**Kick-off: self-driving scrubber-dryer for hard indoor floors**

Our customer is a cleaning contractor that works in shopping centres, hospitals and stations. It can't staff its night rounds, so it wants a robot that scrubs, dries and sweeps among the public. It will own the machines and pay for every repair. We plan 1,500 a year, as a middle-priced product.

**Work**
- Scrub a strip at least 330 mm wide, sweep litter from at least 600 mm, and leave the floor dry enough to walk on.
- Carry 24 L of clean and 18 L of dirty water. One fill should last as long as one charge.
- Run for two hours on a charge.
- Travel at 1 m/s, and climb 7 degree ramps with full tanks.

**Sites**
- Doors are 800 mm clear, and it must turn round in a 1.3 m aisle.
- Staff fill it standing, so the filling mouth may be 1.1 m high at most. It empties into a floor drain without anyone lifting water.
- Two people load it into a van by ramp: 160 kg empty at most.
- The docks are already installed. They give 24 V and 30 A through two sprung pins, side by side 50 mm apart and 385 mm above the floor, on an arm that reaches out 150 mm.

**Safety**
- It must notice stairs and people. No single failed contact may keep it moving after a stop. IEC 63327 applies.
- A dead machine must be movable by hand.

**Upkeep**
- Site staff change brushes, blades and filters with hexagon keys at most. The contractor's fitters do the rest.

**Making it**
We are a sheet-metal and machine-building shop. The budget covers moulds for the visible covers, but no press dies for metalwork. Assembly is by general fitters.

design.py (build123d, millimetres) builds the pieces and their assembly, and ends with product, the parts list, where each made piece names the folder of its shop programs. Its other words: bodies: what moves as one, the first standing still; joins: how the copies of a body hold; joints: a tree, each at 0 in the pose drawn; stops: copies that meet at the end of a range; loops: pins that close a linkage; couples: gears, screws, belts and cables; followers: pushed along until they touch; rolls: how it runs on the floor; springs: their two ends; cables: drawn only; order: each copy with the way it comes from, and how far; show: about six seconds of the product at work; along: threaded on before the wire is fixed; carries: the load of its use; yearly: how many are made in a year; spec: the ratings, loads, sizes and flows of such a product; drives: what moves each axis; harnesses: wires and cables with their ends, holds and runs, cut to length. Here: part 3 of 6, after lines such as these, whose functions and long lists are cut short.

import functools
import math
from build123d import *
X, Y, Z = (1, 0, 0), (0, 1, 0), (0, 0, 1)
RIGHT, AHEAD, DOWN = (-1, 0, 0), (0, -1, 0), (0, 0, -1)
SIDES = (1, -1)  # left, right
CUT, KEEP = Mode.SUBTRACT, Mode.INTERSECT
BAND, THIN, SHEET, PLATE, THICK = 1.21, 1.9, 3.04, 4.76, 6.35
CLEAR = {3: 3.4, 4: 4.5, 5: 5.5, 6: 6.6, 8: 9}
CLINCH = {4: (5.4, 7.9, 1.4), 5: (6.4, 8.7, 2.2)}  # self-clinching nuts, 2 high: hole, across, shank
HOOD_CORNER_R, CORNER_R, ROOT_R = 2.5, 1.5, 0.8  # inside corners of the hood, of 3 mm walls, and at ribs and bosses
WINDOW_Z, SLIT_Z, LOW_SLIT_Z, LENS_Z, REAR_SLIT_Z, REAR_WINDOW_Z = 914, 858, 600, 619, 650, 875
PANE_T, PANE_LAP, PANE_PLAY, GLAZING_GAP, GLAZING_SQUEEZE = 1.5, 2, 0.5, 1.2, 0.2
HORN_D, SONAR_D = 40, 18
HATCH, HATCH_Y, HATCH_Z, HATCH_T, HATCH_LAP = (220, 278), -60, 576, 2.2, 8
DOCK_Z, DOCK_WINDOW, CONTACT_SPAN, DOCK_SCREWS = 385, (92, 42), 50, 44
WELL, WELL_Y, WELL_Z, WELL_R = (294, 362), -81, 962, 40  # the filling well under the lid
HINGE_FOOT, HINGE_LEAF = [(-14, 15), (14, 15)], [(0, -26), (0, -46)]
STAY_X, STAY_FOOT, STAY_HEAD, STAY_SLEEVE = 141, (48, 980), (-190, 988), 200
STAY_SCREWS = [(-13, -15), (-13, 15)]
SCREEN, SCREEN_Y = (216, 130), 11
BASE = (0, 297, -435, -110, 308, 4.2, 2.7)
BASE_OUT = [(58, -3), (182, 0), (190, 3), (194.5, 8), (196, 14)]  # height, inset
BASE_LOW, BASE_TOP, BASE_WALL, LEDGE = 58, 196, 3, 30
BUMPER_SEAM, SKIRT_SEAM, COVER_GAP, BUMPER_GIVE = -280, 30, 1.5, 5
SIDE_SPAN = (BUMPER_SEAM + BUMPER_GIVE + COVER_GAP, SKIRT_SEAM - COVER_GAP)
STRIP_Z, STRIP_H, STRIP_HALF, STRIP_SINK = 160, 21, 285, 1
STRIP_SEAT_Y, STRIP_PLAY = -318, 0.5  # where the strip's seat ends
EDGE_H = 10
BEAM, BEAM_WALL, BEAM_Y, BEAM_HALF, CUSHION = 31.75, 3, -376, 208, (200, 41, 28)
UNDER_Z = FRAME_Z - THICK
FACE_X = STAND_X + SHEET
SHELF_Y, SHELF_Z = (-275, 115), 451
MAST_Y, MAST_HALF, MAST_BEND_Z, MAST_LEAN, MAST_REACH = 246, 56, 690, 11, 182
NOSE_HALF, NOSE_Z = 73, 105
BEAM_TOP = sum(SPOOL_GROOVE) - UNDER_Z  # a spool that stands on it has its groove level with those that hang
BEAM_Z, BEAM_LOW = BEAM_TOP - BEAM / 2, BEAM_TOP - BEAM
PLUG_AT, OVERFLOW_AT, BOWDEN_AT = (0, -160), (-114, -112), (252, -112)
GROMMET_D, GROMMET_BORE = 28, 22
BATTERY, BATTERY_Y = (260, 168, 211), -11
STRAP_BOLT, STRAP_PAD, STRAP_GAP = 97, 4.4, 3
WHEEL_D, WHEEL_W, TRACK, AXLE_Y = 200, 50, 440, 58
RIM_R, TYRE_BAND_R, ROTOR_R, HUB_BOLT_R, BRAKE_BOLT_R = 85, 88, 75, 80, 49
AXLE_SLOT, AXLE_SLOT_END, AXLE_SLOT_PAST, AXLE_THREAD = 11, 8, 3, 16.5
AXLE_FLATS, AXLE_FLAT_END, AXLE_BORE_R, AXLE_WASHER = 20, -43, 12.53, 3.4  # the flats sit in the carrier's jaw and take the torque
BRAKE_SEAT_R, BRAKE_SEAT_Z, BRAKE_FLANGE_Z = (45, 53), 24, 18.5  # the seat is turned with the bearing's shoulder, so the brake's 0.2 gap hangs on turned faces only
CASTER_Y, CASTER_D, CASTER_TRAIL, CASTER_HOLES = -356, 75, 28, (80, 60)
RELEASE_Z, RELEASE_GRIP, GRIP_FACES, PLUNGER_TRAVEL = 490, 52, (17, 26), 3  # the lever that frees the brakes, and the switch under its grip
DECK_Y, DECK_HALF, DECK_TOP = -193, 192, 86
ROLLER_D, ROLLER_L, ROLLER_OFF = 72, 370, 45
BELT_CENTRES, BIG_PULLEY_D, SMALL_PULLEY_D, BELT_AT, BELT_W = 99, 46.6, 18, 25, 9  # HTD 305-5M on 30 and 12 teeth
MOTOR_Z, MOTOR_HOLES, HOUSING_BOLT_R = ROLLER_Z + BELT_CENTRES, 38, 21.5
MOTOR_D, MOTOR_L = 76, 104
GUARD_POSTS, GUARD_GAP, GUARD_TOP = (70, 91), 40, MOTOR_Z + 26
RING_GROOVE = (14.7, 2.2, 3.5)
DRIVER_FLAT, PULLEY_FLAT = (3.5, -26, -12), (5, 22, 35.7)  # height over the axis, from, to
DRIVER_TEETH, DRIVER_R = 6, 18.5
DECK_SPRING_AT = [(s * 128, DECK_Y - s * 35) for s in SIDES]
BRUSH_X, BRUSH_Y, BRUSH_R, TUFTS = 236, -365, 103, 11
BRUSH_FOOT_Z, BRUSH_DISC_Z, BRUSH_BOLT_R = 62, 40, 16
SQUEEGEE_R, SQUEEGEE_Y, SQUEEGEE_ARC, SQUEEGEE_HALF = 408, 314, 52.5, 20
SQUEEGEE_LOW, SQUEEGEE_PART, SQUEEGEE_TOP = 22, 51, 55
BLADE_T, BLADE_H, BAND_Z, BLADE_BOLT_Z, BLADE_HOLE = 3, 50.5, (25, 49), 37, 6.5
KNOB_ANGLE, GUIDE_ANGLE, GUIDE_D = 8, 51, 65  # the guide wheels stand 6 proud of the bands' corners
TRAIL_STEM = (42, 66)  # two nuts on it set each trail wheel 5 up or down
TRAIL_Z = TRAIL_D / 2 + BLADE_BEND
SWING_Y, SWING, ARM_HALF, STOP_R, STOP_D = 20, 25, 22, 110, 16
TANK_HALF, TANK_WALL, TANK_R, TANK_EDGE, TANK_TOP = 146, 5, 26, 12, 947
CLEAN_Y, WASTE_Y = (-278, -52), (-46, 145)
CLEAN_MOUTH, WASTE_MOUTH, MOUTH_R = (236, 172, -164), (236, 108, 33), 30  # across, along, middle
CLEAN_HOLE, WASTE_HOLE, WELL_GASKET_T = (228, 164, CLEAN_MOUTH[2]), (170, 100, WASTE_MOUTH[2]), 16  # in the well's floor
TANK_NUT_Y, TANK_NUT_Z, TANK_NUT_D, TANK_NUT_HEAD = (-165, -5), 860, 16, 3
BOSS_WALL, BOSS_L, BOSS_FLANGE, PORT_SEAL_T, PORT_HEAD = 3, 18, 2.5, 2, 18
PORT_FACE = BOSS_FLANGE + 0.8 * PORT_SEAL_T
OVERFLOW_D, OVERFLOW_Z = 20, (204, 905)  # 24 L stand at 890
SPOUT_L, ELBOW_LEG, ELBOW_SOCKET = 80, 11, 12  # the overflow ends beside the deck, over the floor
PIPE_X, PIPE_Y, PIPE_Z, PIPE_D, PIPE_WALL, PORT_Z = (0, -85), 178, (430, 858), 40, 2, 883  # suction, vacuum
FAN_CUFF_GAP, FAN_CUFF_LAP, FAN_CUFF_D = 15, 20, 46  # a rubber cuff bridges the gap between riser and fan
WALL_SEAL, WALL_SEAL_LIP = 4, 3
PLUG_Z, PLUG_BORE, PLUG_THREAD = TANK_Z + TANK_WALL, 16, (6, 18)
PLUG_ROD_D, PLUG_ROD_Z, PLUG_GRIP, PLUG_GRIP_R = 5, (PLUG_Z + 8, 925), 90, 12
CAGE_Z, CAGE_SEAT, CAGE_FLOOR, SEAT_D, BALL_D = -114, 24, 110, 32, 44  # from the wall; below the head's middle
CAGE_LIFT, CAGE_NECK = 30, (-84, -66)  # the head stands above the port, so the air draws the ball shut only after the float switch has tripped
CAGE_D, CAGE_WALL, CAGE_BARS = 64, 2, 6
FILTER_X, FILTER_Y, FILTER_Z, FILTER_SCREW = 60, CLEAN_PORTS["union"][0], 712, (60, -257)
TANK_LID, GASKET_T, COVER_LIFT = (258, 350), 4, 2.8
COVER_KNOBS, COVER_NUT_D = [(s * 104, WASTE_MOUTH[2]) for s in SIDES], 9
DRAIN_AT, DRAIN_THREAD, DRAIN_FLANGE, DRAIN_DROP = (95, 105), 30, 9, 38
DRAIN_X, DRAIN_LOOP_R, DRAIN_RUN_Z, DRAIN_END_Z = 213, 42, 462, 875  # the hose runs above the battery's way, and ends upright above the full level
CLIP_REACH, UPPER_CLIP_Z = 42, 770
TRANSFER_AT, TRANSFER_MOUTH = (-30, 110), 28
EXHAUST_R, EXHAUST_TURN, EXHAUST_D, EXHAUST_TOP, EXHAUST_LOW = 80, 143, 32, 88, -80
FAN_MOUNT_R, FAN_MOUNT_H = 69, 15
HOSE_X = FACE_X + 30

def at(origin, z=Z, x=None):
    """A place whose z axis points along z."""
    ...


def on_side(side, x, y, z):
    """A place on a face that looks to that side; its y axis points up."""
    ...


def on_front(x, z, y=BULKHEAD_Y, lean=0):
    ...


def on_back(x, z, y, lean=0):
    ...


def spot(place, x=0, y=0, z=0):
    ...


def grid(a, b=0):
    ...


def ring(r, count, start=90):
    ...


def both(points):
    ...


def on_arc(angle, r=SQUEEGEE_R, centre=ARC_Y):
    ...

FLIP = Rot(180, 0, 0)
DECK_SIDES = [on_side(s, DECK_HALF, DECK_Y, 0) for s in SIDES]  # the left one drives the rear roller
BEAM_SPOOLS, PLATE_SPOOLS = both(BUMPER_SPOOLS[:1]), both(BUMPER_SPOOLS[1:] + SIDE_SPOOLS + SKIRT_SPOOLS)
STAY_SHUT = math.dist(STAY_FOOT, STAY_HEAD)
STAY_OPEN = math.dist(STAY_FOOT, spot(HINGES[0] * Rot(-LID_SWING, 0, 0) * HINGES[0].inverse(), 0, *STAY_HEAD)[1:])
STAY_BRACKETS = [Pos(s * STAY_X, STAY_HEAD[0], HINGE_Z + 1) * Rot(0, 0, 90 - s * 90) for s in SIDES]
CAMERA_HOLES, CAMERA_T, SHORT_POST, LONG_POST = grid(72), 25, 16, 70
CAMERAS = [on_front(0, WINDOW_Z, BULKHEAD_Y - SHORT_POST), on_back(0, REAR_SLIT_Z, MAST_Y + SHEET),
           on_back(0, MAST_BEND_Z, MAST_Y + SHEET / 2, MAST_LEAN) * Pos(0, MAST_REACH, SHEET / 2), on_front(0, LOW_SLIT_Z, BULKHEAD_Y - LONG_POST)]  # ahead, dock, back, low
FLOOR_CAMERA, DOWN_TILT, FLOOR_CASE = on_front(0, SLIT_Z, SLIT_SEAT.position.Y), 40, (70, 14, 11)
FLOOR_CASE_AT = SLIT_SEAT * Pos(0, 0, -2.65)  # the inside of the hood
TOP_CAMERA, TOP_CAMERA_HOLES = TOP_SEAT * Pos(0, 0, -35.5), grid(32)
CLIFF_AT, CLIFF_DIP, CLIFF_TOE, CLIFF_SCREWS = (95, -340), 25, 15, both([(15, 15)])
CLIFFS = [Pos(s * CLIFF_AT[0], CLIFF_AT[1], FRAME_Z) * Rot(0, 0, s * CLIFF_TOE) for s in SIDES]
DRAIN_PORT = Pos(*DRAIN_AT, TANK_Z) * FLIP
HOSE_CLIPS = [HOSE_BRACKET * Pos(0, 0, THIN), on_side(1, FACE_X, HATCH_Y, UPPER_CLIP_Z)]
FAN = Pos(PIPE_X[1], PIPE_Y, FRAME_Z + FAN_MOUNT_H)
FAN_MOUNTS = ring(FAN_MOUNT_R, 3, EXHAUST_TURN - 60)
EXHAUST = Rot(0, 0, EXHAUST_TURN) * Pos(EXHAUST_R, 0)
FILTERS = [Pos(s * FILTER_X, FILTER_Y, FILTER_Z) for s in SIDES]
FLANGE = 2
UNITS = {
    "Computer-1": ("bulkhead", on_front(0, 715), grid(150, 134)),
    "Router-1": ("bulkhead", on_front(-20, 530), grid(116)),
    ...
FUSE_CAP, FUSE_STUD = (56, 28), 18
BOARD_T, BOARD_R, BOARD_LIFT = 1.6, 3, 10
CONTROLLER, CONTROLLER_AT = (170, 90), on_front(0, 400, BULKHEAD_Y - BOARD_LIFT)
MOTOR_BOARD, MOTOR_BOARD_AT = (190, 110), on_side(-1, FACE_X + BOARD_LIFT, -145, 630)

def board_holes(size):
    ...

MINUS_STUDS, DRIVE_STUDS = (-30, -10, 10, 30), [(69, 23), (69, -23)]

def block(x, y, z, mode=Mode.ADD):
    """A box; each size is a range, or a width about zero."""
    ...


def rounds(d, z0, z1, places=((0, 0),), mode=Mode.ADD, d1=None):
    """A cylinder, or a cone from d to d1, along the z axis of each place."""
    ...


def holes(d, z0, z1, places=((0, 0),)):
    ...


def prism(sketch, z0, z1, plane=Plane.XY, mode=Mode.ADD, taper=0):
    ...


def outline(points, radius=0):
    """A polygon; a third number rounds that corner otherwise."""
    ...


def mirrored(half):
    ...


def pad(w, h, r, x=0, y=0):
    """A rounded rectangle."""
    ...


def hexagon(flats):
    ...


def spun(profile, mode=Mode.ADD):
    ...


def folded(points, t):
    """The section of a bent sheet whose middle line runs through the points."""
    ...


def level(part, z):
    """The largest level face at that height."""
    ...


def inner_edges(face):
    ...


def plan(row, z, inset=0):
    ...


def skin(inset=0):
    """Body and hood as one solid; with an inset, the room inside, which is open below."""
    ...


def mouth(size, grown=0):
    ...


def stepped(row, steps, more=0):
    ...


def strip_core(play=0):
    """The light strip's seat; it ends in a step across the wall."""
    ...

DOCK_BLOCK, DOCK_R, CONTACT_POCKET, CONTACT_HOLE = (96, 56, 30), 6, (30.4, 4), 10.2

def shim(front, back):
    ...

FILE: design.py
def make_clean_shim():
    return shim(CLEAN_Y[0] + TANK_EDGE, CLEAN_Y[1] - TANK_EDGE)


def make_waste_shim():
    return shim(WASTE_Y[0] + TANK_EDGE, SHELF_Y[1])


def make_well_gasket():
    """It seals the hood's well to the rims of both tanks."""
    with BuildPart() as gasket:
        prism(pad(2 * (TANK_HALF - TANK_EDGE), WELL[1], WELL_R, 0, WELL_Y), 0, WELL_GASKET_T)
        for size in (CLEAN_MOUTH, WASTE_MOUTH):
            prism(mouth(size), 0, WELL_GASKET_T, mode=CUT)
    return gasket.part


def make_tank_cover():
    """It lies in the well and seals the waste tank; over the clean tank it stands on two feet, and the gap vents that tank and drains the well."""
    with BuildPart() as cover:
        prism(pad(*TANK_LID, 44, 0, WELL_Y), 0, 3, taper=2)
        for size in (CLEAN_HOLE, WASTE_HOLE):  # collars that find the two holes and stiffen it
            prism(mouth(size, -1.5), 0, -20, taper=0.75)
            prism(mouth(size, -3.5), -20, 0, mode=CUT, taper=0.75)
        for x, y in both([(122, CLEAN_MOUTH[2] - 30)]):
            prism(pad(2, 20, 0.9, x, y), 0, -COVER_LIFT, taper=2)
        prism(pad(140, 2.6, 1.2, 0, -52), 3, 17, taper=1)  # grip
        fillet(inner_edges(level(cover, 3)), CORNER_R)
        fillet(cover.edges().filter_by_position(Axis.Z, -0.01, 0.01) - level(cover, 0).outer_wire().edges(), ROOT_R)
        rounds(7.4, 0, 3, COVER_KNOBS, CUT, d1=7.6)
    return cover.part


def make_tank_gasket():
    with BuildPart() as gasket:
        prism(mouth(WASTE_HOLE, 9), 0, GASKET_T)
        prism(mouth(WASTE_HOLE), 0, GASKET_T, mode=CUT)
    return gasket.part


def make_filter_bracket():
    """It hangs from the tank's roof, above the overflow."""
    back, top, floor = FILTER_SCREW[1] - 12, TANK_TOP - TANK_WALL - THIN / 2, FILTER_Z - THIN / 2
    with BuildPart() as bracket:
        prism(folded([(FILTER_SCREW[1] + 8, top), (back, top), (back, floor), (PLUG_AT[1] + 10, floor)], THIN), -75, 75, Plane.YZ)
        prism(pad(70, 150, 15, 0, (top + floor) / 2), -back - 2, -back + 2, Plane.XZ, CUT)
        holes(CLINCH[4][0], top - 2, top + 2, both([FILTER_SCREW]))
        holes(CLEAR[4], -3, 0, [f * Pos(*p) for f in FILTERS for p in grid(0, 44)])
        holes(CLEAR[6], floor - 2, floor + 2, [PLUG_AT])  # it guides the plug's rod
    return bracket.part


def pipe(d, low, high):
    return make_ring(d - 2 * PIPE_WALL, d, high, low)


def make_riser_pipe():
    return pipe(PIPE_D, *PIPE_Z)


def make_overflow_pipe():
    return pipe(OVERFLOW_D, *OVERFLOW_Z)


def make_overflow_spout():
    return pipe(OVERFLOW_D, 0, SPOUT_L)


def make_plug_rod():
    """Its grip stands above the water. Pulled up and turned onto the well's floor, it holds the plug open,
    and the clean tank empties through the waste tank and its hose."""
    low, high = PLUG_ROD_Z
    with BuildPart() as rod:
        with BuildLine():
            path = FilletPolyline((0, 0, low), (0, 0, high), (PLUG_GRIP, 0, high), radius=PLUG_GRIP_R)
        with BuildSketch(Plane.XY.offset(low)):
            Circle(PLUG_ROD_D / 2)
        sweep(path=path)
    return rod.part


# ---- Boards

def bare_board(size):
    with BuildPart() as board:
        prism(pad(*size, BOARD_R), 0, BOARD_T)
        holes(3.2, 0, BOARD_T, board_holes(size))
    return board.part


def make_controller_board():
    return bare_board(CONTROLLER)


def make_motor_board():
    return bare_board(MOTOR_BOARD)


# ---- Standard parts

CAP_HEAD = {3: (5.5, 3, 2.5), 4: (7, 4, 3), 5: (8.5, 5, 4), 6: (10, 6, 5), 8: (13, 8, 6)}  # ISO 4762: across, high, key
BUTTON_HEAD = {3: (5.7, 1.65, 2), 4: (7.6, 2.2, 2.5), 5: (9.5, 2.75, 3), 6: (10.5, 3.3, 4)}  # ISO 7380
SHOULDER_SCREW = {6: (8, 9.5, 13, 5.5, 4), 10: (12, 16, 18, 9, 6)}  # ISO 7379: shoulder, thread's length, head across and high, key


def make_cap_screw(d, length):
    across, high, key = CAP_HEAD[d]
    with BuildPart() as screw:
        spun([(0, -length), (0.38 * d, -length), (d / 2, 0.12 * d - length), (d / 2, 0), (across / 2, 0), (across / 2, high), (0, high)])
        prism(hexagon(key), 0.45 * high, high, mode=CUT)
    return screw.part


def make_button_screw(d, length):
    across, high, key = BUTTON_HEAD[d]
    with BuildPart() as screw:
        spun([(0, -length), (0.38 * d, -length), (d / 2, 0.12 * d - length), (d / 2, 0), (across / 2, 0), (0.45 * across, 0.4 * high), (0.24 * across, high), (0, high)])
        prism(hexagon(key), 0.35 * high, high, mode=CUT)
    return screw.part


def make_shoulder_screw(shoulder, d=6):
    """It stands on its shoulder."""
    seat, length, across, high, key = SHOULDER_SCREW[d]
    r, top = seat / 2 - 0.02, shoulder + high
    with BuildPart() as screw:
        spun([(0, -length), (d / 2, -length), (d / 2, 0), (r, 0), (r, shoulder), (across / 2, shoulder), (across / 2, top), (0, top)])
        prism(hexagon(key), top - 0.75 * key, top, mode=CUT)
    return screw.part


def make_set_screw(d, length):
    with BuildPart() as screw:
        rounds(d, -length, 0)
        prism(hexagon(d / 2), -2, 0, mode=CUT)
    return screw.part


def make_nut(d, flats, high):
    with BuildPart() as nut:
        prism(hexagon(flats), 0, high)
        holes(d, 0, high)
    return nut.part


def make_ring(bore, outside, high, low=0):
    with BuildPart() as part:
        rounds(outside, low, high)
        if bore:
            holes(bore, low, high)
    return part.part


def make_hex_post(d, length):
    """A spacer with a stud below and a tapped hole above."""
    with BuildPart() as post:
        prism(hexagon(1.5 * d + 1), 0, length)
        rounds(d, -5, 0)
        holes(d, length - 8, length)
    return post.part


def make_lock_nut():
    with BuildPart() as nut:  # ISO 7040 M8
        prism(hexagon(13), 0, 6.8)
        rounds(12.2, 6.8, 9.2, d1=10.4)
        holes(8, 0, 9.2)
    return nut.part


def make_lug_nut():
    with BuildPart() as nut:
        rounds(12, 0, 1.5)
        prism(hexagon(10), 1.5, 6.5)
        holes(6, 0, 6.5)
    return nut.part


def make_clinch_nut(d):
    hole, across, shank = CLINCH[d]
    with BuildPart() as nut:
        spun([(d / 2, -2), (across / 2, -2), (across / 2, 0), (hole / 2, 0), (hole / 2, shank), (d / 2, shank)])
    return nut.part


def make_battery_buffer():
    with BuildPart() as buffer:
        rounds(20, -27, 0)
        rounds(4, 0, SHEET)
    return buffer.part


def make_pane_seal(w, h, lean=0):
    """In a leaning wall its outside follows the level pocket."""
    level = Vector(Z).rotate(Axis.X, lean)
    with BuildPart() as seal:
        extrude(pad(w + 2 * GLAZING_SQUEEZE, h + 2 * GLAZING_SQUEEZE, 3 + GLAZING_SQUEEZE), PANE_T / level.Z, dir=level)
        inset = GLAZING_GAP + GLAZING_SQUEEZE
        prism(pad(w - 2 * inset, h - 2 * inset, 3 - inset), 0, PANE_T, mode=CUT)
    return seal.part


def make_strap_pad():
    with BuildPart() as cushion:
        block(70, 18, (-STRAP_PAD, 0))
    return cushion.part


def make_knurled_nut():
    with BuildPart() as nut:
        spun([(2.5, 0), (5, 0), (5, 6.5), (10, 6.5), (10, 11.5), (2.5, 11.5)])
    return nut.part


def make_latch_button():
    with BuildPart() as latch:
        spun([(0, -7), (1.5, -7), (1.5, -SHEET), (3, -SHEET), (3, 14), (7, 14), (7, 19), (0, 19)])
        prism(hexagon(10), 0, 6)
    return latch.part


def make_e_clip():
    with BuildPart() as clip:
        add(make_ring(6, 12, 0.7))
        block((0, 7), 5.2, (0, 1), CUT)
    return clip.part


def make_bore_clip():
    with BuildPart() as clip:
        add(make_ring(24, 2 * RING_GROOVE[0], RING_GROOVE[2], RING_GROOVE[2] - 1.2))
        block((0, 16), 7, (0, 5), CUT)
    return clip.part


def make_bush():
    with BuildPart() as bush:
        spun([(4.02, 0), (7.5, 0), (7.5, 1), (5.02, 1), (5.02, 5.5), (4.02, 5.5)])
    return bush.part


def make_grommet():
    r, bore = GROMMET_D / 2, GROMMET_BORE / 2
    with BuildPart() as grommet:
        spun([(bore, -THICK - 2), (r - 0.5, -THICK - 2), (r + 0.8, -THICK), (r, -THICK), (r, 0), (r + 2, 0), (r + 2, 2), (bore, 2)])
    return grommet.part


def make_spring_anchor(high):
    with BuildPart() as anchor:
        rounds(5, -PLATE, 0)
        prism(hexagon(8), 0, 3)
        rounds(6, 3, high + 6)
        holes(3.2, -4, 4, [at((0, 0, high), Y)])
    return anchor.part


def make_swing_stop():
    with BuildPart() as stop:
        rounds(STOP_D, 0, 8)
        rounds(6, -8, 0)
    return stop.part


def make_star_knob():
    with BuildPart() as knob:
        spun([(0, -16), (3, -16), (3, 0), (8, 0), (8, 12), (17, 14), (17, 23), (0, 24)])
        holes(11, 0, 25, ring(19, 6))
    return knob.part


# ---- Bought parts of the drives

def make_tyre():
    with BuildPart() as tyre:
        spun([(TYRE_BAND_R, -WHEEL_W / 2), (WHEEL_D / 2, -WHEEL_W / 2, 7), (WHEEL_D / 2, WHEEL_W / 2, 7), (TYRE_BAND_R, WHEEL_W / 2)])
        for z in (-11, 0, 11):
            add(make_ring(WHEEL_D - 5, WHEEL_D + 2, z + 1.5, z - 1.5), mode=CUT)
    return tyre.part


PHASE_LEAD, SIGNAL_LEAD, RELEASE_LEAD = HUB_LEADS = (7.6, (-1.6, 0.9)), (5.9, (-2.3, 7.8)), (4, (3.3, 5.2))  # across, place in the axle's slot
LEAD_END = -72


def make_wheel_stator():
    with BuildPart() as stator:
        spun([(AXLE_BORE_R, -15), (15.5, -15), (15.5, -10), (49, -10), (49, -17), (55, -17), (55, 17), (49, 17), (49, -4), (AXLE_BORE_R, -4)])
        with PolarLocations(59.5, 27):
            Box(10, 11, 40)
        add(make_ring(128, 135, 17, -17))
        block(AXLE_SLOT - 0.1, (0.05 - AXLE_SLOT_PAST, 13.5), (-15, -4))
        for d, place in (PHASE_LEAD, SIGNAL_LEAD):
            rounds(d, LEAD_END, -15, [place])
        holes(RELEASE_LEAD[0] + 0.1, -15, -4, RELEASE_LEAD[1:])
    return stator.part


def make_potting():
    """It shuts the axle's slot round the cables, under the sleeve."""
    with BuildPart() as potting:
        rounds(2 * AXLE_BORE_R, -42, -28)
        block(AXLE_SLOT, (-AXLE_SLOT_PAST, 14), (-42, -28), KEEP)
        for d, place in HUB_LEADS:
            holes(d, -42, -28, [place])
    return potting.part


def make_brake_magnet():
    """Its release cable pulls the armature off the rotor."""
    with BuildPart() as brake:
        spun([(AXLE_BORE_R, -4), (44, -4), (44, 10), (AXLE_BORE_R, 10)])
        block(AXLE_SLOT - 0.1, (2, 13.5), (-4, 2))
        rounds(RELEASE_LEAD[0], LEAD_END, -4, RELEASE_LEAD[1:])
    return brake.part


RELEASE, RELEASE_PIVOT, RELEASE_SWING, RELEASE_CABLES = UNITS["Release base-1"][1], at((0, 0, 20), X), 90, both([(4, -30, 14)])


def make_release_base():
    with BuildPart() as base:
        flange("Release base", 52, 60)
        prism(outline([(-30, FLANGE, 0), (-30, 22), (-8, 30), (12, 30), (12, FLANGE, 0)], 4), -9, 9, Plane.YZ)
        block(8.2, (-5.02, 13), (14.98, 31), CUT)
        rounds(6, -9, 9, [RELEASE_PIVOT])
    return base.part


def make_release_lever():
    with BuildPart() as lever:
        prism(pad(50, 10, 5, 20, RELEASE_PIVOT.position.Z), -4, 4, Plane.YZ)
        prism(pad(22, 34, 8, 0, RELEASE_GRIP), *GRIP_FACES)
        holes(6.1, -5, 5, [RELEASE_PIVOT])
    return lever.part


def make_lever_switch():
    """Its two contacts lie in series with the stop button's, and are closed only while the release lever is home."""
    with BuildPart() as switch:
        flange("Lever switch", 72, 20, -10)
        block((-34, 13), 20, (FLANGE, 14))
        block((-34, -16), 20, (FLANGE, 22))
        holes(6.1, 4, 14)
    return switch.part


def make_switch_plunger():
    with BuildPart() as plunger:
        spun([(0, 5), (3, 5), (3, GRIP_FACES[0], 2), (0, GRIP_FACES[0])])
    return plunger.part


def make_brake_rotor():
    with BuildPart() as rotor:
        spun([(32, 10.2), (46, 10.2), (46, BRAKE_FLANGE_Z), (BRAKE_SEAT_R[1], BRAKE_FLANGE_Z), (BRAKE_SEAT_R[1], BRAKE_SEAT_Z), (39, BRAKE_SEAT_Z), (39, 12.5), (32, 12.5)])
        holes(4, BRAKE_FLANGE_Z, BRAKE_SEAT_Z, ring(BRAKE_BOLT_R, 3))
    return rotor.part


def make_encoder_head():
    with BuildPart() as head:
        block(22, (-42, -31), (-19.2, -10))
    return head.part


def make_caster_plate():
    with BuildPart() as plate:
        prism(pad(100, 82, 8), NOSE_Z - 4, NOSE_Z)
        rounds(60, NOSE_Z - 11, NOSE_Z - 4)
        holes(CLEAR[8], 0, NOSE_Z, grid(*CASTER_HOLES))
    return plate.part


def make_caster_fork():
    top, axle = NOSE_Z - 11.1, CASTER_D / 2
    with BuildPart() as part:
        prism(outline([(-22, top - 8), (CASTER_TRAIL - 8, axle - 11, 9), (CASTER_TRAIL + 12, axle - 11, 9), (24, top - 8)]), -20, 20, Plane.YZ)
        block(32, 200, (0, top - 12), CUT)
        rounds(62, top - 8, top)
        rounds(10, -22, 22, [at((0, CASTER_TRAIL, axle), X)])
    return part.part


def make_small_wheel(d, width, bore):
    with BuildPart() as wheel:
        spun([(bore / 2, -width / 2), (d / 2, -width / 2, width / 4), (d / 2, width / 2, width / 4), (bore / 2, width / 2)])
        for s in SIDES:
            add(make_ring(bore + 8, 0.72 * d, s * width / 2 + 2, s * width / 2 - 2), mode=CUT)
    return wheel.part


def make_trail_fork():
    with BuildPart() as part:
        prism(outline(mirrored([(7, TRAIL_Z - 7, 5), (13, TRAIL_STEM[0])])), -11, 11, Plane.YZ)
        block(17, 60, (0, TRAIL_STEM[0] - 2.5), CUT)
        rounds(6, -12, 12, [at((0, 0, TRAIL_Z), X)])
        rounds(8, *TRAIL_STEM)
    return part.part


def make_actuator_case():
    """It hangs from its upper eye."""
    with BuildPart() as case:
        prism(pad(22, 34, 11, 0, -6), -20, 20, Plane.YZ)
        prism(pad(38, 72, 16, 0, 17), -38, -12)
        rounds(31, -130, -38)
        rounds(34, -105, -38, [(0, 34)])
        holes(8.1, -21, 21, [Rot(0, 90, 0)])
        holes(20.2, -130, -20)
    return case.part


def make_actuator_rod():
    with BuildPart() as rod:
        rounds(20, -10, 135)
        holes(8.1, -11, 11, [Rot(0, 90, 0)])
    return rod.part


def make_roller_motor():
    with BuildPart() as motor:
        spun([(0, 2), (12, 2), (12, 0), (MOTOR_D / 2, 0), (MOTOR_D / 2, -MOTOR_L, 4), (0, -MOTOR_L)])
        holes(8.2, -20, 2)
        holes(4, -9, 0, grid(MOTOR_HOLES, MOTOR_HOLES))
    return motor.part

def make_flat_shaft(low, high, flat):
    """A motor's 8 mm shaft, with a flat toward +x."""
    with BuildPart() as shaft:
        rounds(7.98, low, high)
        block((3, 5), 9, (flat, high), CUT)
    return shaft.part


def pulley(d, bore, nose):
    low, high = BELT_AT - 1, BELT_AT + BELT_W + 1
    spun([(bore / 2, nose), (7.9, nose), (7.9, low - 1), (d / 2 + 2.5, low - 1), (d / 2 + 2.5, low), (d / 2, low), (d / 2, high), (d / 2 + 2.5, high), (d / 2 + 2.5, high + 1), (bore / 2, high + 1)])


def make_motor_pulley():
    with BuildPart() as wheel:
        pulley(SMALL_PULLEY_D, 7.96, 17)
        block((3.02, 4.2), 6, (17, 36))
    return wheel.part


def make_roller_pulley():
    with BuildPart() as wheel:
        pulley(BIG_PULLEY_D, 12.04, 19.5)
        block(8, (PULLEY_FLAT[0] + 0.03, 6.5), (24, 36))
    return wheel.part


def make_roller_belt():
    with BuildPart() as belt:
        for back, mode in ((1.8, Mode.ADD), (0, CUT)):
            big, small = BIG_PULLEY_D / 2 + back, SMALL_PULLEY_D / 2 + back
            s = (big - small) / BELT_CENTRES
            c = math.sqrt(1 - s * s)
            with BuildSketch(Plane.XY.offset(BELT_AT)):
                with BuildLine():
                    low = ThreePointArc((-big * c, big * s), (0, -big), (big * c, big * s))
                    high = ThreePointArc((small * c, BELT_CENTRES + small * s), (0, BELT_CENTRES + small), (-small * c, BELT_CENTRES + small * s))
                    Line(low @ 1, high @ 0)
                    Line(high @ 1, low @ 0)
                make_face()
            extrude(amount=BELT_W, mode=mode)
    return belt.part


def make_roller_brush():
    near = ROLLER_L / 2 - DECK_HALF
    with BuildPart() as brush:
        with Locations((0, 0, -DECK_HALF)), PolarLocations(28.5, 16):
            Box(16, 5, ROLLER_L)
        rounds(ROLLER_D, near - ROLLER_L, near, mode=KEEP)
        rounds(45, near - ROLLER_L, near)
        holes(26, near - ROLLER_L, near)
        holes(36, near - ROLLER_L, near - ROLLER_L + 24)
        with Locations((0, 0, near)), PolarLocations(DRIVER_R + 0.1 - 4, DRIVER_TEETH):
            Box(8, 3.2, 50, mode=CUT)
    return brush.part


def make_brush_motor():
    with BuildPart() as motor:
        spun([(4.1, -3), (6, -3), (6, 0), (20, 0), (20, 36), (18, 36), (18, 94, 3), (0, 94), (0, 15), (4.1, 15)])
        holes(4, 0, 8, grid(0, 30))
    return motor.part


def make_side_brush():
    root, tip = Vector(25, 0, BRUSH_DISC_Z - 7), Vector(BRUSH_R - 2, 0, 3)
    with BuildPart() as brush:
        for k in range(TUFTS):
            tuft = Rot(0, 0, 360 / TUFTS * k) * at(root, tip - root)
            loft([tuft * pad(8, 7, 4), tuft * Pos(0, 0, (tip - root).length) * pad(21, 9, 5)])
        spun([(0, BRUSH_DISC_Z), (30, BRUSH_DISC_Z), (33, BRUSH_DISC_Z - 16), (22, BRUSH_DISC_Z - 16), (21, BRUSH_DISC_Z - 4), (0, BRUSH_DISC_Z - 4)])
        block(300, 300, (-9, 0), CUT)
        holes(CLEAR[4], 30, BRUSH_DISC_Z, ring(BRUSH_BOLT_R, 3, 60))
    return brush.part


def make_hinge_foot():
    with BuildPart() as foot:
        block(48, (5, 27), (-5.5, -3.5))
        for s in SIDES:
            prism(outline([(-4.5, -5.5), (6, -5.5), (4.5, 4.5, 4), (-4.5, 4.5, 4)]), s * 12.2, s * 24, Plane.YZ)
        holes(CLEAR[3], -6, -3, HINGE_FOOT)
        holes(5, -24, 24, [Rot(0, 90, 0)])
    return foot.part


def make_hinge_leaf():
    with BuildPart() as leaf:
        block(24, (-52, 0), 2)
        rounds(9, -12, 12, [Rot(0, 90, 0)])
        holes(4.98, -12, 12, [Rot(0, 90, 0)])
        holes(CLEAR[3], -1, 1, HINGE_LEAF)
    return leaf.part


def make_stay_sleeve():
    with BuildPart() as sleeve:
        block((0, STAY_SLEEVE), 16, 5)
        rounds(16, -3.8, 3.8)
        holes(8.05, -4, 4)
        block((12, STAY_SLEEVE - 10), 12.1, 2.5, CUT)
        block((12, STAY_SLEEVE), 9.1, 2.5, CUT)
    return sleeve.part


def make_stay_bar():
    """Its wider tail meets the sleeve's mouth when the lid is open."""
    with BuildPart() as bar:
        block((16, STAY_SLEEVE - 10 - STAY_OPEN + STAY_SHUT), 12, 2.4)
        block((16, STAY_SHUT), 9, 2.4)
        rounds(12, -1.2, 1.2, [(STAY_SHUT, 0)])
        holes(5.1, -2, 2, [(STAY_SHUT, 0)])
    return bar.part


def make_stay_bracket():
    drop = STAY_HEAD[1] - STAY_BRACKETS[0].position.Z
    with BuildPart() as bracket:
        block((-19, -1.4), 42, (-2, 0))
        prism(outline(mirrored([(21, 0), (6, drop - 7, 5)])), -3.4, -1.4, Plane.YZ)
        rounds(5, -1.4, 1.4, [at((0, 0, drop), X)])
        rounds(9, 1.4, 2.6, [at((0, 0, drop), X)])
        holes(CLEAR[3], -2, 0, STAY_SCREWS)
    return bracket.part


# ---- Bought parts of the water system

def make_filter_head():
    with BuildPart() as head:
        spun([(0, 0), (42, 0), (42, 26), (38, 26), (38, 42), (32, 42), (32, 26), (13, 26), (13, 38), (9, 38), (9, 10), (0, 10)])
        rounds(18, -47, 47, [at((0, 0, 14), X)])
        holes(10, -47, 0, [at((0, 0, 14), X)])
        holes(10, 26, 47, [at((0, 0, 14), X)])
        holes(7, 14, 26, [(28, 0)])
        holes(4, 0, 9, grid(0, 44))
    return head.part


def make_filter_bowl():
    with BuildPart() as bowl:
        spun([(38, 26), (44, 26), (44, 46), (41, 48), (40, 160, 14), (0, 163), (0, 153), (35, 153, 3), (37, 44), (38, 44)])
        with Locations((0, 0, 98)), PolarLocations(41.5, 8):
            Box(5, 4, 104)
        with Locations((0, 0, 157.5)), PolarLocations(30, 8):
            Box(16, 2, 7)
        add(make_ring(42, 46, 164, 155))
        add(make_ring(8, 20, 165, 155))
    return bowl.part


def make_filter_elbow():
    with BuildPart() as elbow:
        rounds(10, -8, 0)
        rounds(15, 0, 17)
        rounds(14, 0, 20, [at((0, 0, 9), Y)])
        holes(7, -8, 13)
        holes(6, 0, 20, [at((0, 0, 9), Y)])
    return elbow.part


def make_tank_boss(thread, inside=BOSS_L, outside=BOSS_FLANGE):
    r = thread / 2
    with BuildPart() as boss:
        spun([(r, -inside), (r + BOSS_WALL, -inside), (r + BOSS_WALL, 0), (r + 8, 0), (r + 8, outside), (r, outside)])
    return boss.part


def make_pipe_seal(d):
    """The pipe spreads it in the tank's wall."""
    bore, r = d / 2 - 0.4, d / 2 + WALL_SEAL + 0.5
    with BuildPart() as seal:
        spun([(bore, -9), (r, -9), (r, 0), (r + 4, 0), (r + 4, WALL_SEAL_LIP), (bore, WALL_SEAL_LIP)])
    return seal.part


def port_stem(thread):
    rounds(thread, -BOSS_L, PORT_FACE)
    prism(hexagon(thread + 10), PORT_FACE, PORT_HEAD)


UNION_INSIDE = 21


def wall_elbow(thread, inside):
    """A fitting that screws into a tank's boss and swivels down outside the stand."""
    reach = HOSE_X - TANK_HALF
    port_stem(thread)
    rounds(thread - 3, -inside, -BOSS_L)
    rounds(15, PORT_HEAD, reach + 8)
    rounds(14, 0, 20, [at((0, 0, reach), AHEAD)])
    holes(6, 0, 20, [at((0, 0, reach), AHEAD)])
    holes(7, -inside, reach + 3)


def make_strainer():
    with BuildPart() as strainer:
        wall_elbow(20, 70)
        holes(5, -9, 9, [at((0, 0, z), X) for z in range(-62, -22, 9)])
    return strainer.part


def make_tank_union():
    with BuildPart() as union:
        wall_elbow(20, UNION_INSIDE)
        holes(10, -UNION_INSIDE, 10 - UNION_INSIDE)
    return union.part


def make_float_switch():
    with BuildPart() as switch:
        port_stem(20)
        rounds(8, -30, -BOSS_L)
        rounds(13, -70, -30)
    return switch.part


def make_rivet_nut(d, body, head, high):
    with BuildPart() as nut:
        rounds(body, -18, 0)
        rounds(head, 0, high)
        holes(d, -14, high)
    return nut.part


def make_tank_plug():
    r, top = PLUG_BORE / 2, PLUG_THREAD[1]
    with BuildPart() as plug:
        spun([(0, -18), (2, -18), (r - 0.2, -11), (r + 0.3, 0), (14, 0), (14, 3), (6, 5), (6, top), (0, top)])
        holes(PLUG_ROD_D, *PLUG_THREAD)
    return plug.part


def make_overflow_elbow():
    legs = [Pos(), at((0, 0, 0), Y)]
    with BuildPart() as elbow:
        rounds(OVERFLOW_D + 6, -12, ELBOW_LEG + ELBOW_SOCKET, legs[:1])
        rounds(OVERFLOW_D + 3, 0, ELBOW_LEG, legs[1:])
        rounds(OVERFLOW_D + 6, ELBOW_LEG - 1, ELBOW_LEG + ELBOW_SOCKET, legs[1:])
        holes(OVERFLOW_D - 3, -9, ELBOW_LEG, legs[:1])
        holes(OVERFLOW_D - 4, 0, ELBOW_LEG, legs[1:])
        holes(OVERFLOW_D - 0.8, ELBOW_LEG, ELBOW_LEG + ELBOW_SOCKET, legs)
    return elbow.part


def make_tank_elbow():
    reach = PIPE_Y - WASTE_Y[1]
    down = [at((0, 0, reach), AHEAD)]
    with BuildPart() as elbow:
        rounds(PIPE_D, -66, reach + 22)
        rounds(54, 3, 8)
        rounds(46, -22, PORT_Z - PIPE_Z[1] + 25, down)
        holes(PIPE_D - 5, -66, reach)
        holes(PIPE_D - 4, -18.5, 40, down)
        holes(PIPE_D + 0.1, PORT_Z - PIPE_Z[1], 60, down)
    return elbow.part


CAGE = at((0, CAGE_LIFT, CAGE_Z), AHEAD)  # its z axis points down, its x axis away from the inlet


def make_float_cage():
    """It is open all round the ball, which runs between ribs; only the window toward the inlet is half shut. The demister mesh is left out"""
    bore, top = CAGE_D - 2 * CAGE_WALL, CAGE_SEAT + 4
    front, back = CAGE_NECK
    with BuildPart() as cage:
        rounds(BALL_D + 6, -CAGE_SEAT, CAGE_SEAT, [CAGE])
        rounds(CAGE_D, CAGE_SEAT - CAGE_WALL, CAGE_FLOOR + CAGE_WALL, [CAGE])
        holes(bore, CAGE_SEAT, CAGE_FLOOR, [CAGE])
        holes(8, CAGE_FLOOR, CAGE_FLOOR + CAGE_WALL, [CAGE * Pos(*p) for p in ring(15, 6)])
        for turn in range(0, 360, 360 // CAGE_BARS):
            start = CAGE_FLOOR - BALL_D - 4 if turn == 180 else top
            prism(pad(24, CAGE_FLOOR - 3 - start, 3, 0, (CAGE_FLOOR - 3 + start) / 2), 24, CAGE_D, CAGE * Rot(0, 0, turn) * on_side(1, 0, 0, 0), CUT)
            prism(pad(8, 2, 0.5, BALL_D / 2 + 4.5), CAGE_SEAT, CAGE_FLOOR, CAGE * Rot(0, 0, turn + 180 / CAGE_BARS))
        # A flat neck leads from the head down to the socket
        rounds(PIPE_D + 6, CAGE_Z, front, [(0, CAGE_LIFT)])
        prism(pad(CAGE_D, CAGE_LIFT + 48, 16, 0, CAGE_LIFT / 2), front, back)
        rounds(PIPE_D + 6, back, -50)
        holes(SEAT_D, -18, CAGE_SEAT, [CAGE])
        holes(SEAT_D - 1, CAGE_Z, front + CAGE_WALL, [(0, CAGE_LIFT)])
        prism(pad(bore, CAGE_LIFT + 44, 14, 0, CAGE_LIFT / 2), front + CAGE_WALL, back - CAGE_WALL, mode=CUT)
        holes(PIPE_D - 5, back - CAGE_WALL, back)
        holes(PIPE_D - 0.04, back, -50)
    return cage.part


def make_float_ball():
    with BuildPart() as ball:
        Sphere(BALL_D / 2)
    return ball.part


def make_pipe_clip():
    reach = MAST_Y - PIPE_Y
    with BuildPart() as clip:
        block(18, 16, (0, reach - 15))
        rounds(PIPE_D + 6, -8, 8, [at((0, 0, reach), Y)])
        holes(PIPE_D, -8, 8, [at((0, 0, reach), Y)])
        block(PIPE_D - 1, 16, (reach, reach + 30), CUT)
        holes(9, 4, reach)
        holes(CLEAR[4], 0, 4)
    return clip.part


def make_filter_bag():
    with BuildPart() as bag:
        prism(pad(100, 230, 30, 0, -85), -104, -56)
        prism(pad(98, 228, 29, 0, -85), -103, -58, mode=CUT)
        holes(PIPE_D, -59, -55)
    return bag.part


DRAIN_FACE, DRAIN_BARB = DRAIN_FLANGE + 0.8 * PORT_SEAL_T, at((0, 0, DRAIN_DROP), AHEAD)


def floor_stem():
    """It ends flush with the tank's floor."""
    rounds(DRAIN_THREAD, -TANK_WALL, DRAIN_FACE)
    prism(hexagon(DRAIN_THREAD + 10), DRAIN_FACE, DRAIN_FACE + 9)
    rounds(26, DRAIN_FACE, DRAIN_DROP + 14)


def make_drain_spigot():
    with BuildPart() as spigot:
        floor_stem()
        rounds(31, -14, 16, [DRAIN_BARB])
        rounds(25, 16, 38, [DRAIN_BARB])
        holes(20, -TANK_WALL, DRAIN_DROP)
        holes(21, -11, 38, [DRAIN_BARB])
    return spigot.part


def make_transfer_elbow():
    with BuildPart() as elbow:
        floor_stem()
        rounds(24, 0, TRANSFER_MOUTH, [DRAIN_BARB])
        holes(PLUG_BORE, -TANK_WALL, DRAIN_DROP + 7)
        holes(12, 0, TRANSFER_MOUTH, [DRAIN_BARB])
    return elbow.part


def make_drain_hose():
    """It runs round the back of the upright and stands in two clips; let down over the hatch's sill, it lies below the tank's floor."""
    x, y, z = spot(DRAIN_PORT * DRAIN_BARB, z=16)
    back = y + 22 + DRAIN_LOOP_R
    run = [(DRAIN_X, *p) for p in ((back, z), (100, DRAIN_RUN_Z), (HATCH_Y, DRAIN_RUN_Z))]
    lower, upper = [clip * Pos(0, 0, CLIP_REACH) for clip in HOSE_CLIPS]
    tip = spot(upper, 0, DRAIN_END_Z - UPPER_CLIP_Z)
    with BuildPart() as hose:
        with BuildLine() as path:
            FilletPolyline((x, y, z), (x, back, z), *run, spot(lower, 0, -30), spot(lower, 0, 30), spot(upper, 0, -120), tip, radius=DRAIN_LOOP_R)
        with BuildSketch(Plane((x, y, z), z_dir=Y)):
            Circle(15.5)
            Circle(12.1, mode=CUT)
        sweep(path=path.wire())
        rounds(37, -12, 10, [tip])  # cap
    return hose.part


def make_hose_clip():
    jaws = [at((0, 0, CLIP_REACH), Y)]
    with BuildPart() as clip:
        block(16, 14, (0, CLIP_REACH - 12))
        rounds(36, -7, 7, jaws)
        holes(30.8, -7, 7, jaws)
        block(27, 14, (CLIP_REACH, CLIP_REACH + 30), CUT)
        holes(9, 3, CLIP_REACH)
        holes(CLEAR[4], 0, 3)
    return clip.part


CUFF_END = Pos(0, SQUEEGEE_Y - 25, SQUEEGEE_TOP + 24) * Rot(45, 0, 0) * Pos(0, 25, 12)


def make_suction_cuff():
    with BuildPart() as cuff:
        with BuildSketch(Plane((0, SQUEEGEE_Y, SQUEEGEE_TOP + 24))):
            Circle(20.5)
            Circle(17.6, mode=CUT)
        revolve(axis=Axis((0, SQUEEGEE_Y - 25, SQUEEGEE_TOP + 24), X), revolution_arc=45)
        add(Pos(0, SQUEEGEE_Y, SQUEEGEE_TOP) * make_ring(33.8, 41, 24))
        add(CUFF_END * make_ring(35.2, 41, 0, -12))
    return cuff.part


def make_vacuum_motor():
    inlet = PIPE_Z[0] - FAN_CUFF_GAP - FAN.position.Z
    with BuildPart() as fan:
        spun([(0, 0), (38, 0), (38, 88), (62, 92), (62, 140, 8), (PIPE_D / 2, 146), (PIPE_D / 2, inlet),
              (17, inlet), (17, 138), (58, 134), (58, 100), (5.1, 100), (5.1, 60), (0, 60)])
        horn = [EXHAUST * at((0, 0, 116), RIGHT)]
        rounds(31, 0, EXHAUST_R - 59, horn)
        rounds(EXHAUST_D + 5, EXHAUST_TOP - 18, 134, [EXHAUST])
        holes(26, 0, EXHAUST_R - 55, horn)
        holes(EXHAUST_D - 4, EXHAUST_TOP, 131, [EXHAUST])
        holes(EXHAUST_D + 0.1, EXHAUST_TOP - 18, EXHAUST_TOP, [EXHAUST])
        for foot in FAN_MOUNTS:
            prism(pad(50, 16, 8, FAN_MOUNT_R - 17), 0, 3, at((0, 0, 0), Z, foot))
        holes(CLEAR[5], 0, 3, FAN_MOUNTS)
    return fan.part


def make_vacuum_impeller():
    with BuildPart() as impeller:
        rounds(10, 60.1, 108)
        rounds(108, 106, 108)
        with Locations((0, 0, 118)), PolarLocations(35, 9):
            Box(34, 1.5, 22, rotation=(0, 0, 30))
    return impeller.part


def make_silencer():
    """A foam-lined can; its tail is shut below and lets the air out sideways behind the skirt."""
    r, top, low = EXHAUST_D / 2, EXHAUST_TOP - 20, 4 - FAN_MOUNT_H
    with BuildPart() as silencer:
        spun([(r - 2, EXHAUST_TOP), (r, EXHAUST_TOP), (r, top), (27, top - 6), (27, low), (r, low), (r, EXHAUST_LOW), (0, EXHAUST_LOW), (0, EXHAUST_LOW + 2), (r - 2, EXHAUST_LOW + 2)])
        for turn in (0, 60, 120):
            prism(pad(9, 48, 2, 0, EXHAUST_LOW + 26), -r - 1, r + 1, Rot(0, 0, turn) * on_front(0, 0, 0), CUT)
    return silencer.part


def make_fan_mount():
    with BuildPart() as mount:
        rounds(15, -FAN_MOUNT_H, 0)
        rounds(5, -FAN_MOUNT_H - 6, -FAN_MOUNT_H)
        holes(5, -7, 0)
    return mount.part


PUMP_PORTS = [(-35, 40, HOSE_X - FACE_X), (-65, 40, HOSE_X - FACE_X)]  # in, out


def flange(name, w, h, x=0):
    prism(pad(w, h, 4, x), 0, FLANGE)
    holes(CLEAR[4], 0, FLANGE, UNITS[name + "-1"][2])


def make_pump():
    with BuildPart() as pump:
        flange("Pump", 74, 78)
        block(56, 30, (FLANGE, 14))
        rounds(46, -25, 52, [at((0, 0, 30), X)])
        prism(pad(54, 54, 10, 0, 30), -76, -25, Plane.YZ)
        rounds(13, -14, 0, [at(p, Y) for p in PUMP_PORTS])
    return pump.part


def make_water_valve():
    with BuildPart() as valve:
        flange("Water valve", 36, 40, -6)
        block(22, 34, (FLANGE, 40))
        rounds(13, -26, 26, [at((0, 0, HOSE_X - FACE_X), Y)])
        prism(pad(26, 28, 5), 40, 68)
    return valve.part


def make_spray_cap():
    with BuildPart() as cap:
        rounds(8, -8, 0)
        rounds(11, 0, 4)
        prism(hexagon(4), 0, 4, mode=CUT)
    return cap.part


def make_spray_elbow():
    with BuildPart() as elbow:
        rounds(8, -8, 0)
        prism(hexagon(10), 0, 2.8)
        rounds(8.4, 0, 10)
        rounds(14, -4.5, 20, [at((0, 0, 10), Y)])
        holes(5, -8, 10)
        holes(6, -3, 20, [at((0, 0, 10), Y)])
    return elbow.part


# ---- Bought electrics

def make_light_strip():
    with BuildPart() as strip:
        add(strip_core(STRIP_PLAY))
        prism(pad(2 * (STRIP_HALF - STRIP_PLAY), STRIP_H - 2 * STRIP_PLAY, 4, 0, STRIP_Z), 290, 520, Plane.XZ, KEEP)
        add(stepped(BASE, BASE_OUT[:2], -3), mode=KEEP)
    return strip.part


def safety_edge(x, y):
    add(stepped(BASE, [(BASE_LOW - EDGE_H, -4), (BASE_LOW - 7, -7), (BASE_LOW - 2, -7), (BASE_LOW, -5)]))
    extrude(plan(BASE, BASE_LOW - EDGE_H - 1, 4), EDGE_H + 2, dir=Z, mode=CUT)
    block(x, y, (0, 100), KEEP)


AIR_NIPPLE = (268, -296, BASE_LOW + 10)


def make_air_bumper():
    with BuildPart() as edge:
        safety_edge(700, (-500, BUMPER_SEAM))
        block((AIR_NIPPLE[0] - 4, 291), (AIR_NIPPLE[1] - 4, AIR_NIPPLE[1] + 4), (BASE_LOW - 8, BASE_LOW - 1))
        rounds(5, BASE_LOW - 1, AIR_NIPPLE[2], [AIR_NIPPLE[:2]])
    return edge.part


CUSHION_NIPPLE = at((CUSHION[0] / 2 + 8, BEAM_Y - BEAM / 2 - 14, BEAM_Z), X)


def make_air_cushion():
    length, depth, high = CUSHION
    back = BEAM_Y - BEAM / 2
    with BuildPart() as cushion:
        for wall, mode in ((0, Mode.ADD), (3, CUT)):
            half = high / 2 - wall
            prism(outline([(back - wall, BEAM_Z - half, 0), (back - depth + wall, BEAM_Z - half), (back - depth + wall, BEAM_Z + half), (back - wall, BEAM_Z + half, 0)], half - 1),
                  wall - length / 2, length / 2 - wall, Plane.YZ, mode)
        rounds(5, -8, 0, [CUSHION_NIPPLE])
        holes(2, -11, 0, [CUSHION_NIPPLE])
    return cushion.part


def make_left_edge():
    with BuildPart() as edge:
        safety_edge((0, 400), SIDE_SPAN)
    return edge.part


def make_right_edge():
    with BuildPart() as edge:
        safety_edge((-400, 0), SIDE_SPAN)
    return edge.part


def make_hatch_pull():
    with BuildPart() as pull:
        prism(pad(14, 76, 6, HATCH_Y + 96, HATCH_Z - 10), 250, 277, Plane.YZ)
        add(skin(), mode=CUT)
    return pull.part


def make_depth_camera():
    with BuildPart() as camera:
        prism(pad(84, 25, 8), 0, CAMERA_T)
        holes(CLEAR[4], 0, CAMERA_T, CAMERA_HOLES)
        holes(8.4, 4, CAMERA_T, CAMERA_HOLES)
        holes(7, CAMERA_T - 1, CAMERA_T, [(-11, 0), (0, 0), (11, 0)])
    return camera.part


def make_rgb_d_camera():
    depth_camera, eye = make_depth_camera(), LENS_Z - LOW_SLIT_Z
    with BuildPart() as camera:
        add(depth_camera)
        prism(pad(24, 20, 4, 0, eye), 0, CAMERA_T)
        holes(7, CAMERA_T - 1, CAMERA_T, [(0, eye)])
    return camera.part


def make_floor_camera():
    """It is bonded inside the hood; its lens bar stands in the slit, right behind the pane"""
    w, h, t = FLOOR_CASE
    face = Pos(0, 0.7, -1.3) * Rot(DOWN_TILT, 0, 0)
    upper, lower = spot(face, 0, 2.5)[1:], spot(face, 0, -2.5)[1:]
    with BuildPart() as camera:
        prism(pad(w, h, 3), -t, 0, FLOOR_CAMERA.inverse() * FLOOR_CASE_AT)
        prism(outline([upper, lower, (lower[0], -5), (upper[0], -5)]), -22, 22, Plane.YZ)
        holes(3, -0.3, 0, [face * Pos(x, 0) for x in (-15, 0, 15)])
    return camera.part


def make_top_camera():
    with BuildPart() as camera:
        prism(pad(44, 16, 4), 0, 18)
        rounds(12, 18, 30.5)
        holes(CLEAR[4], 0, 18, TOP_CAMERA_HOLES)
        holes(8.4, 4, 18, TOP_CAMERA_HOLES)
        holes(5, 30.2, 30.5)
    return camera.part


def make_sonar():
    with BuildPart() as sonar:
        rounds(SONAR_D, -24, -4.6)
    return sonar.part


def make_lidar():
    """Its head looks down through the base plate into the slot."""
    with BuildPart() as lidar:
        flange("Lidar", 88, 56)
        prism(pad(60, 56, 8), FLANGE, 52)
        rounds(46, -28, 0, d1=52)
    return lidar.part


def make_screen():
    with BuildPart() as screen:
        prism(pad(*SCREEN, 4), -15, 0)
        prism(pad(SCREEN[0] + 14, SCREEN[1] + 14, 9), 0, 1.5)
    return screen.part


def make_tie_mount():
    with BuildPart() as mount:
        prism(pad(13, 13, 1), 0, 1)
        block(7, 7, (1, 3.5))
        block(7, 3, (1, 2.3), CUT)
    return mount.part


def make_stop_button():
    with BuildPart() as button:
        spun([(0, -24), (11, -24), (11, 0), (15, 0), (15, 3), (9, 3), (9, 8), (18, 8), (18, 14, 3), (0, 16)])
    return button.part


def make_mode_button():
    with BuildPart() as button:
        spun([(0, -22), (8, -22), (8, 0), (9.5, 0), (8.5, 1.5), (0, 1.5)])
    return button.part


def make_key_switch():
    button = make_mode_button()
    with BuildPart() as switch:
        add(button)
        block(1.6, 7, (-8, 2), CUT)
    return switch.part


def make_battery():
    with BuildPart() as battery:
        prism(pad(*BATTERY[:2], 8), 0, BATTERY[2])
        fillet(battery.faces().filter_by(Axis.Z).edges(), 4)
    return battery.part


def finned_case(w, h, high):
    prism(pad(w, h, 4), FLANGE, high)
    with Locations((0, 0, high)), GridLocations(10, 0, w // 10 - 2, 1):
        Box(6, h, 12, mode=CUT)


def make_computer():
    with BuildPart() as computer:
        flange("Computer", 170, 146)
        finned_case(170, 120, 46)
    return computer.part


def make_router():
    with BuildPart() as router:
        flange("Router", 128, 66)
        prism(pad(100, 66, 5), FLANGE, 28)
        rounds(9, 33, 62, [at((x, 0, 15), Y) for x in (-40, 20)])
    return router.part


def make_traction_drive():
    with BuildPart() as drive:
        flange("Traction drive", 176, 98)
        finned_case(150, 98, 40)
        rounds(6, 40, 52, DRIVE_STUDS)
    return drive.part


def stud_block(name, studs):
    flange(name, 104, 30)
    prism(pad(78, 30, 4), FLANGE, 20)
    rounds(6, 20, 32, [(x, 0) for x in studs])


def make_main_fuse():
    """Its studs stand above the base plate; its sealed cap hangs below, so the fuse is changed with only the right cover pulled off."""
    with BuildPart() as fuse:
        flange("Main fuse", 82, 36)
        prism(pad(*FUSE_CAP, 5), -26, 20)
        rounds(6, 20, 32, grid(2 * FUSE_STUD))
    return fuse.part


def make_breaker():
    with BuildPart() as breaker:
        stud_block("Tool breaker", (-26, 26))
        block(26, 18, (20, 30))
    return breaker.part


def make_minus_bar():
    with BuildPart() as bar:
        stud_block("Minus bar", MINUS_STUDS)
    return bar.part


def make_contactor():
    with BuildPart() as contactor:
        flange("Contactor", 30, 78)
        rounds(54, FLANGE, 48)
        rounds(6, 48, 60, grid(0, 30))
    return contactor.part


def make_main_switch():
    """It parts the battery for repairs, and is reached under the rear skirt; the key in the lid switches the robot on and off."""
    with BuildPart() as switch:
        flange("Main switch", 48, 74)
        rounds(48, FLANGE, 30)
        rounds(6, 30, 42, grid(26))
        rounds(34, -14, 0)
        block(8, 34, (-28, -14))
    return switch.part


CLIFF_BARREL = (-26, 12)


def make_cliff_sensor():
    with BuildPart() as sensor:
        rounds(12, *CLIFF_BARREL)
        holes(8, CLIFF_BARREL[1] - 0.5, CLIFF_BARREL[1])
    return sensor.part


def make_bumper_switch():
    with BuildPart() as switch:
        flange("Bumper switch", 20, 58)
        rounds(36, FLANGE, 22)
        rounds(5, 22, 30, [(8, 7), (8, -7)])
    return switch.part


def make_loudspeaker():
    """It sounds down through the base plate and out of the lidar's slot."""
    with BuildPart() as speaker:
        flange("Loudspeaker", 60, 84)
        prism(pad(60, 60, 8), FLANGE, 28)
        rounds(50, 0, 8, mode=CUT, d1=16)
    return speaker.part


# ---- Where the screws sit

def seats(places, pattern=((0, 0),), z=0, flip=False):
    return [place * Pos(*p, z) * (FLIP if flip else Pos()) for place in places for p in pattern]


HERE = [Pos()]
DOCK = on_back(0, DOCK_Z, MAST_Y + SHEET)
CONTACTS = seats([DOCK], grid(CONTACT_SPAN), DOCK_BLOCK[2] - CONTACT_POCKET[1])
GUARDS = [p * Pos(ROLLER_OFF, 0, SHEET + GUARD_GAP) for p in DECK_SIDES]
SPRING_SEATS = seats(HERE, DECK_SPRING_AT, DECK_TOP) + seats(HERE, DECK_SPRING_AT, UNDER_Z, True)
GUIDES = seats(HERE, both([on_arc(GUIDE_ANGLE)]), SQUEEGEE_TOP)
SPOOLS = seats(HERE, BEAM_SPOOLS, BEAM_TOP, True) + seats(HERE, PLATE_SPOOLS, UNDER_Z)
TANK_NUTS = [on_side(s, TANK_HALF, y, TANK_NUT_Z) for y in TANK_NUT_Y for s in SIDES]
CLAMPED = SQUEEGEE_HALF + BLADE_T + BAND

SCREWS = {
    **{unit: ("Button screw M4x6", seats([place], pattern, FLANGE)) for unit, (_, place, pattern) in UNITS.items()},
    **{f"camera {k}": ("Button screw M4x8", seats([place], CAMERA_HOLES, 4)) for k, place in enumerate(CAMERAS, 1)},
    "top camera": ("Button screw M4x8", seats([TOP_CAMERA], TOP_CAMERA_HOLES, 4)),
    "cliff brackets": ("Button screw M4x8", seats(CLIFFS, CLIFF_SCREWS, THIN)),
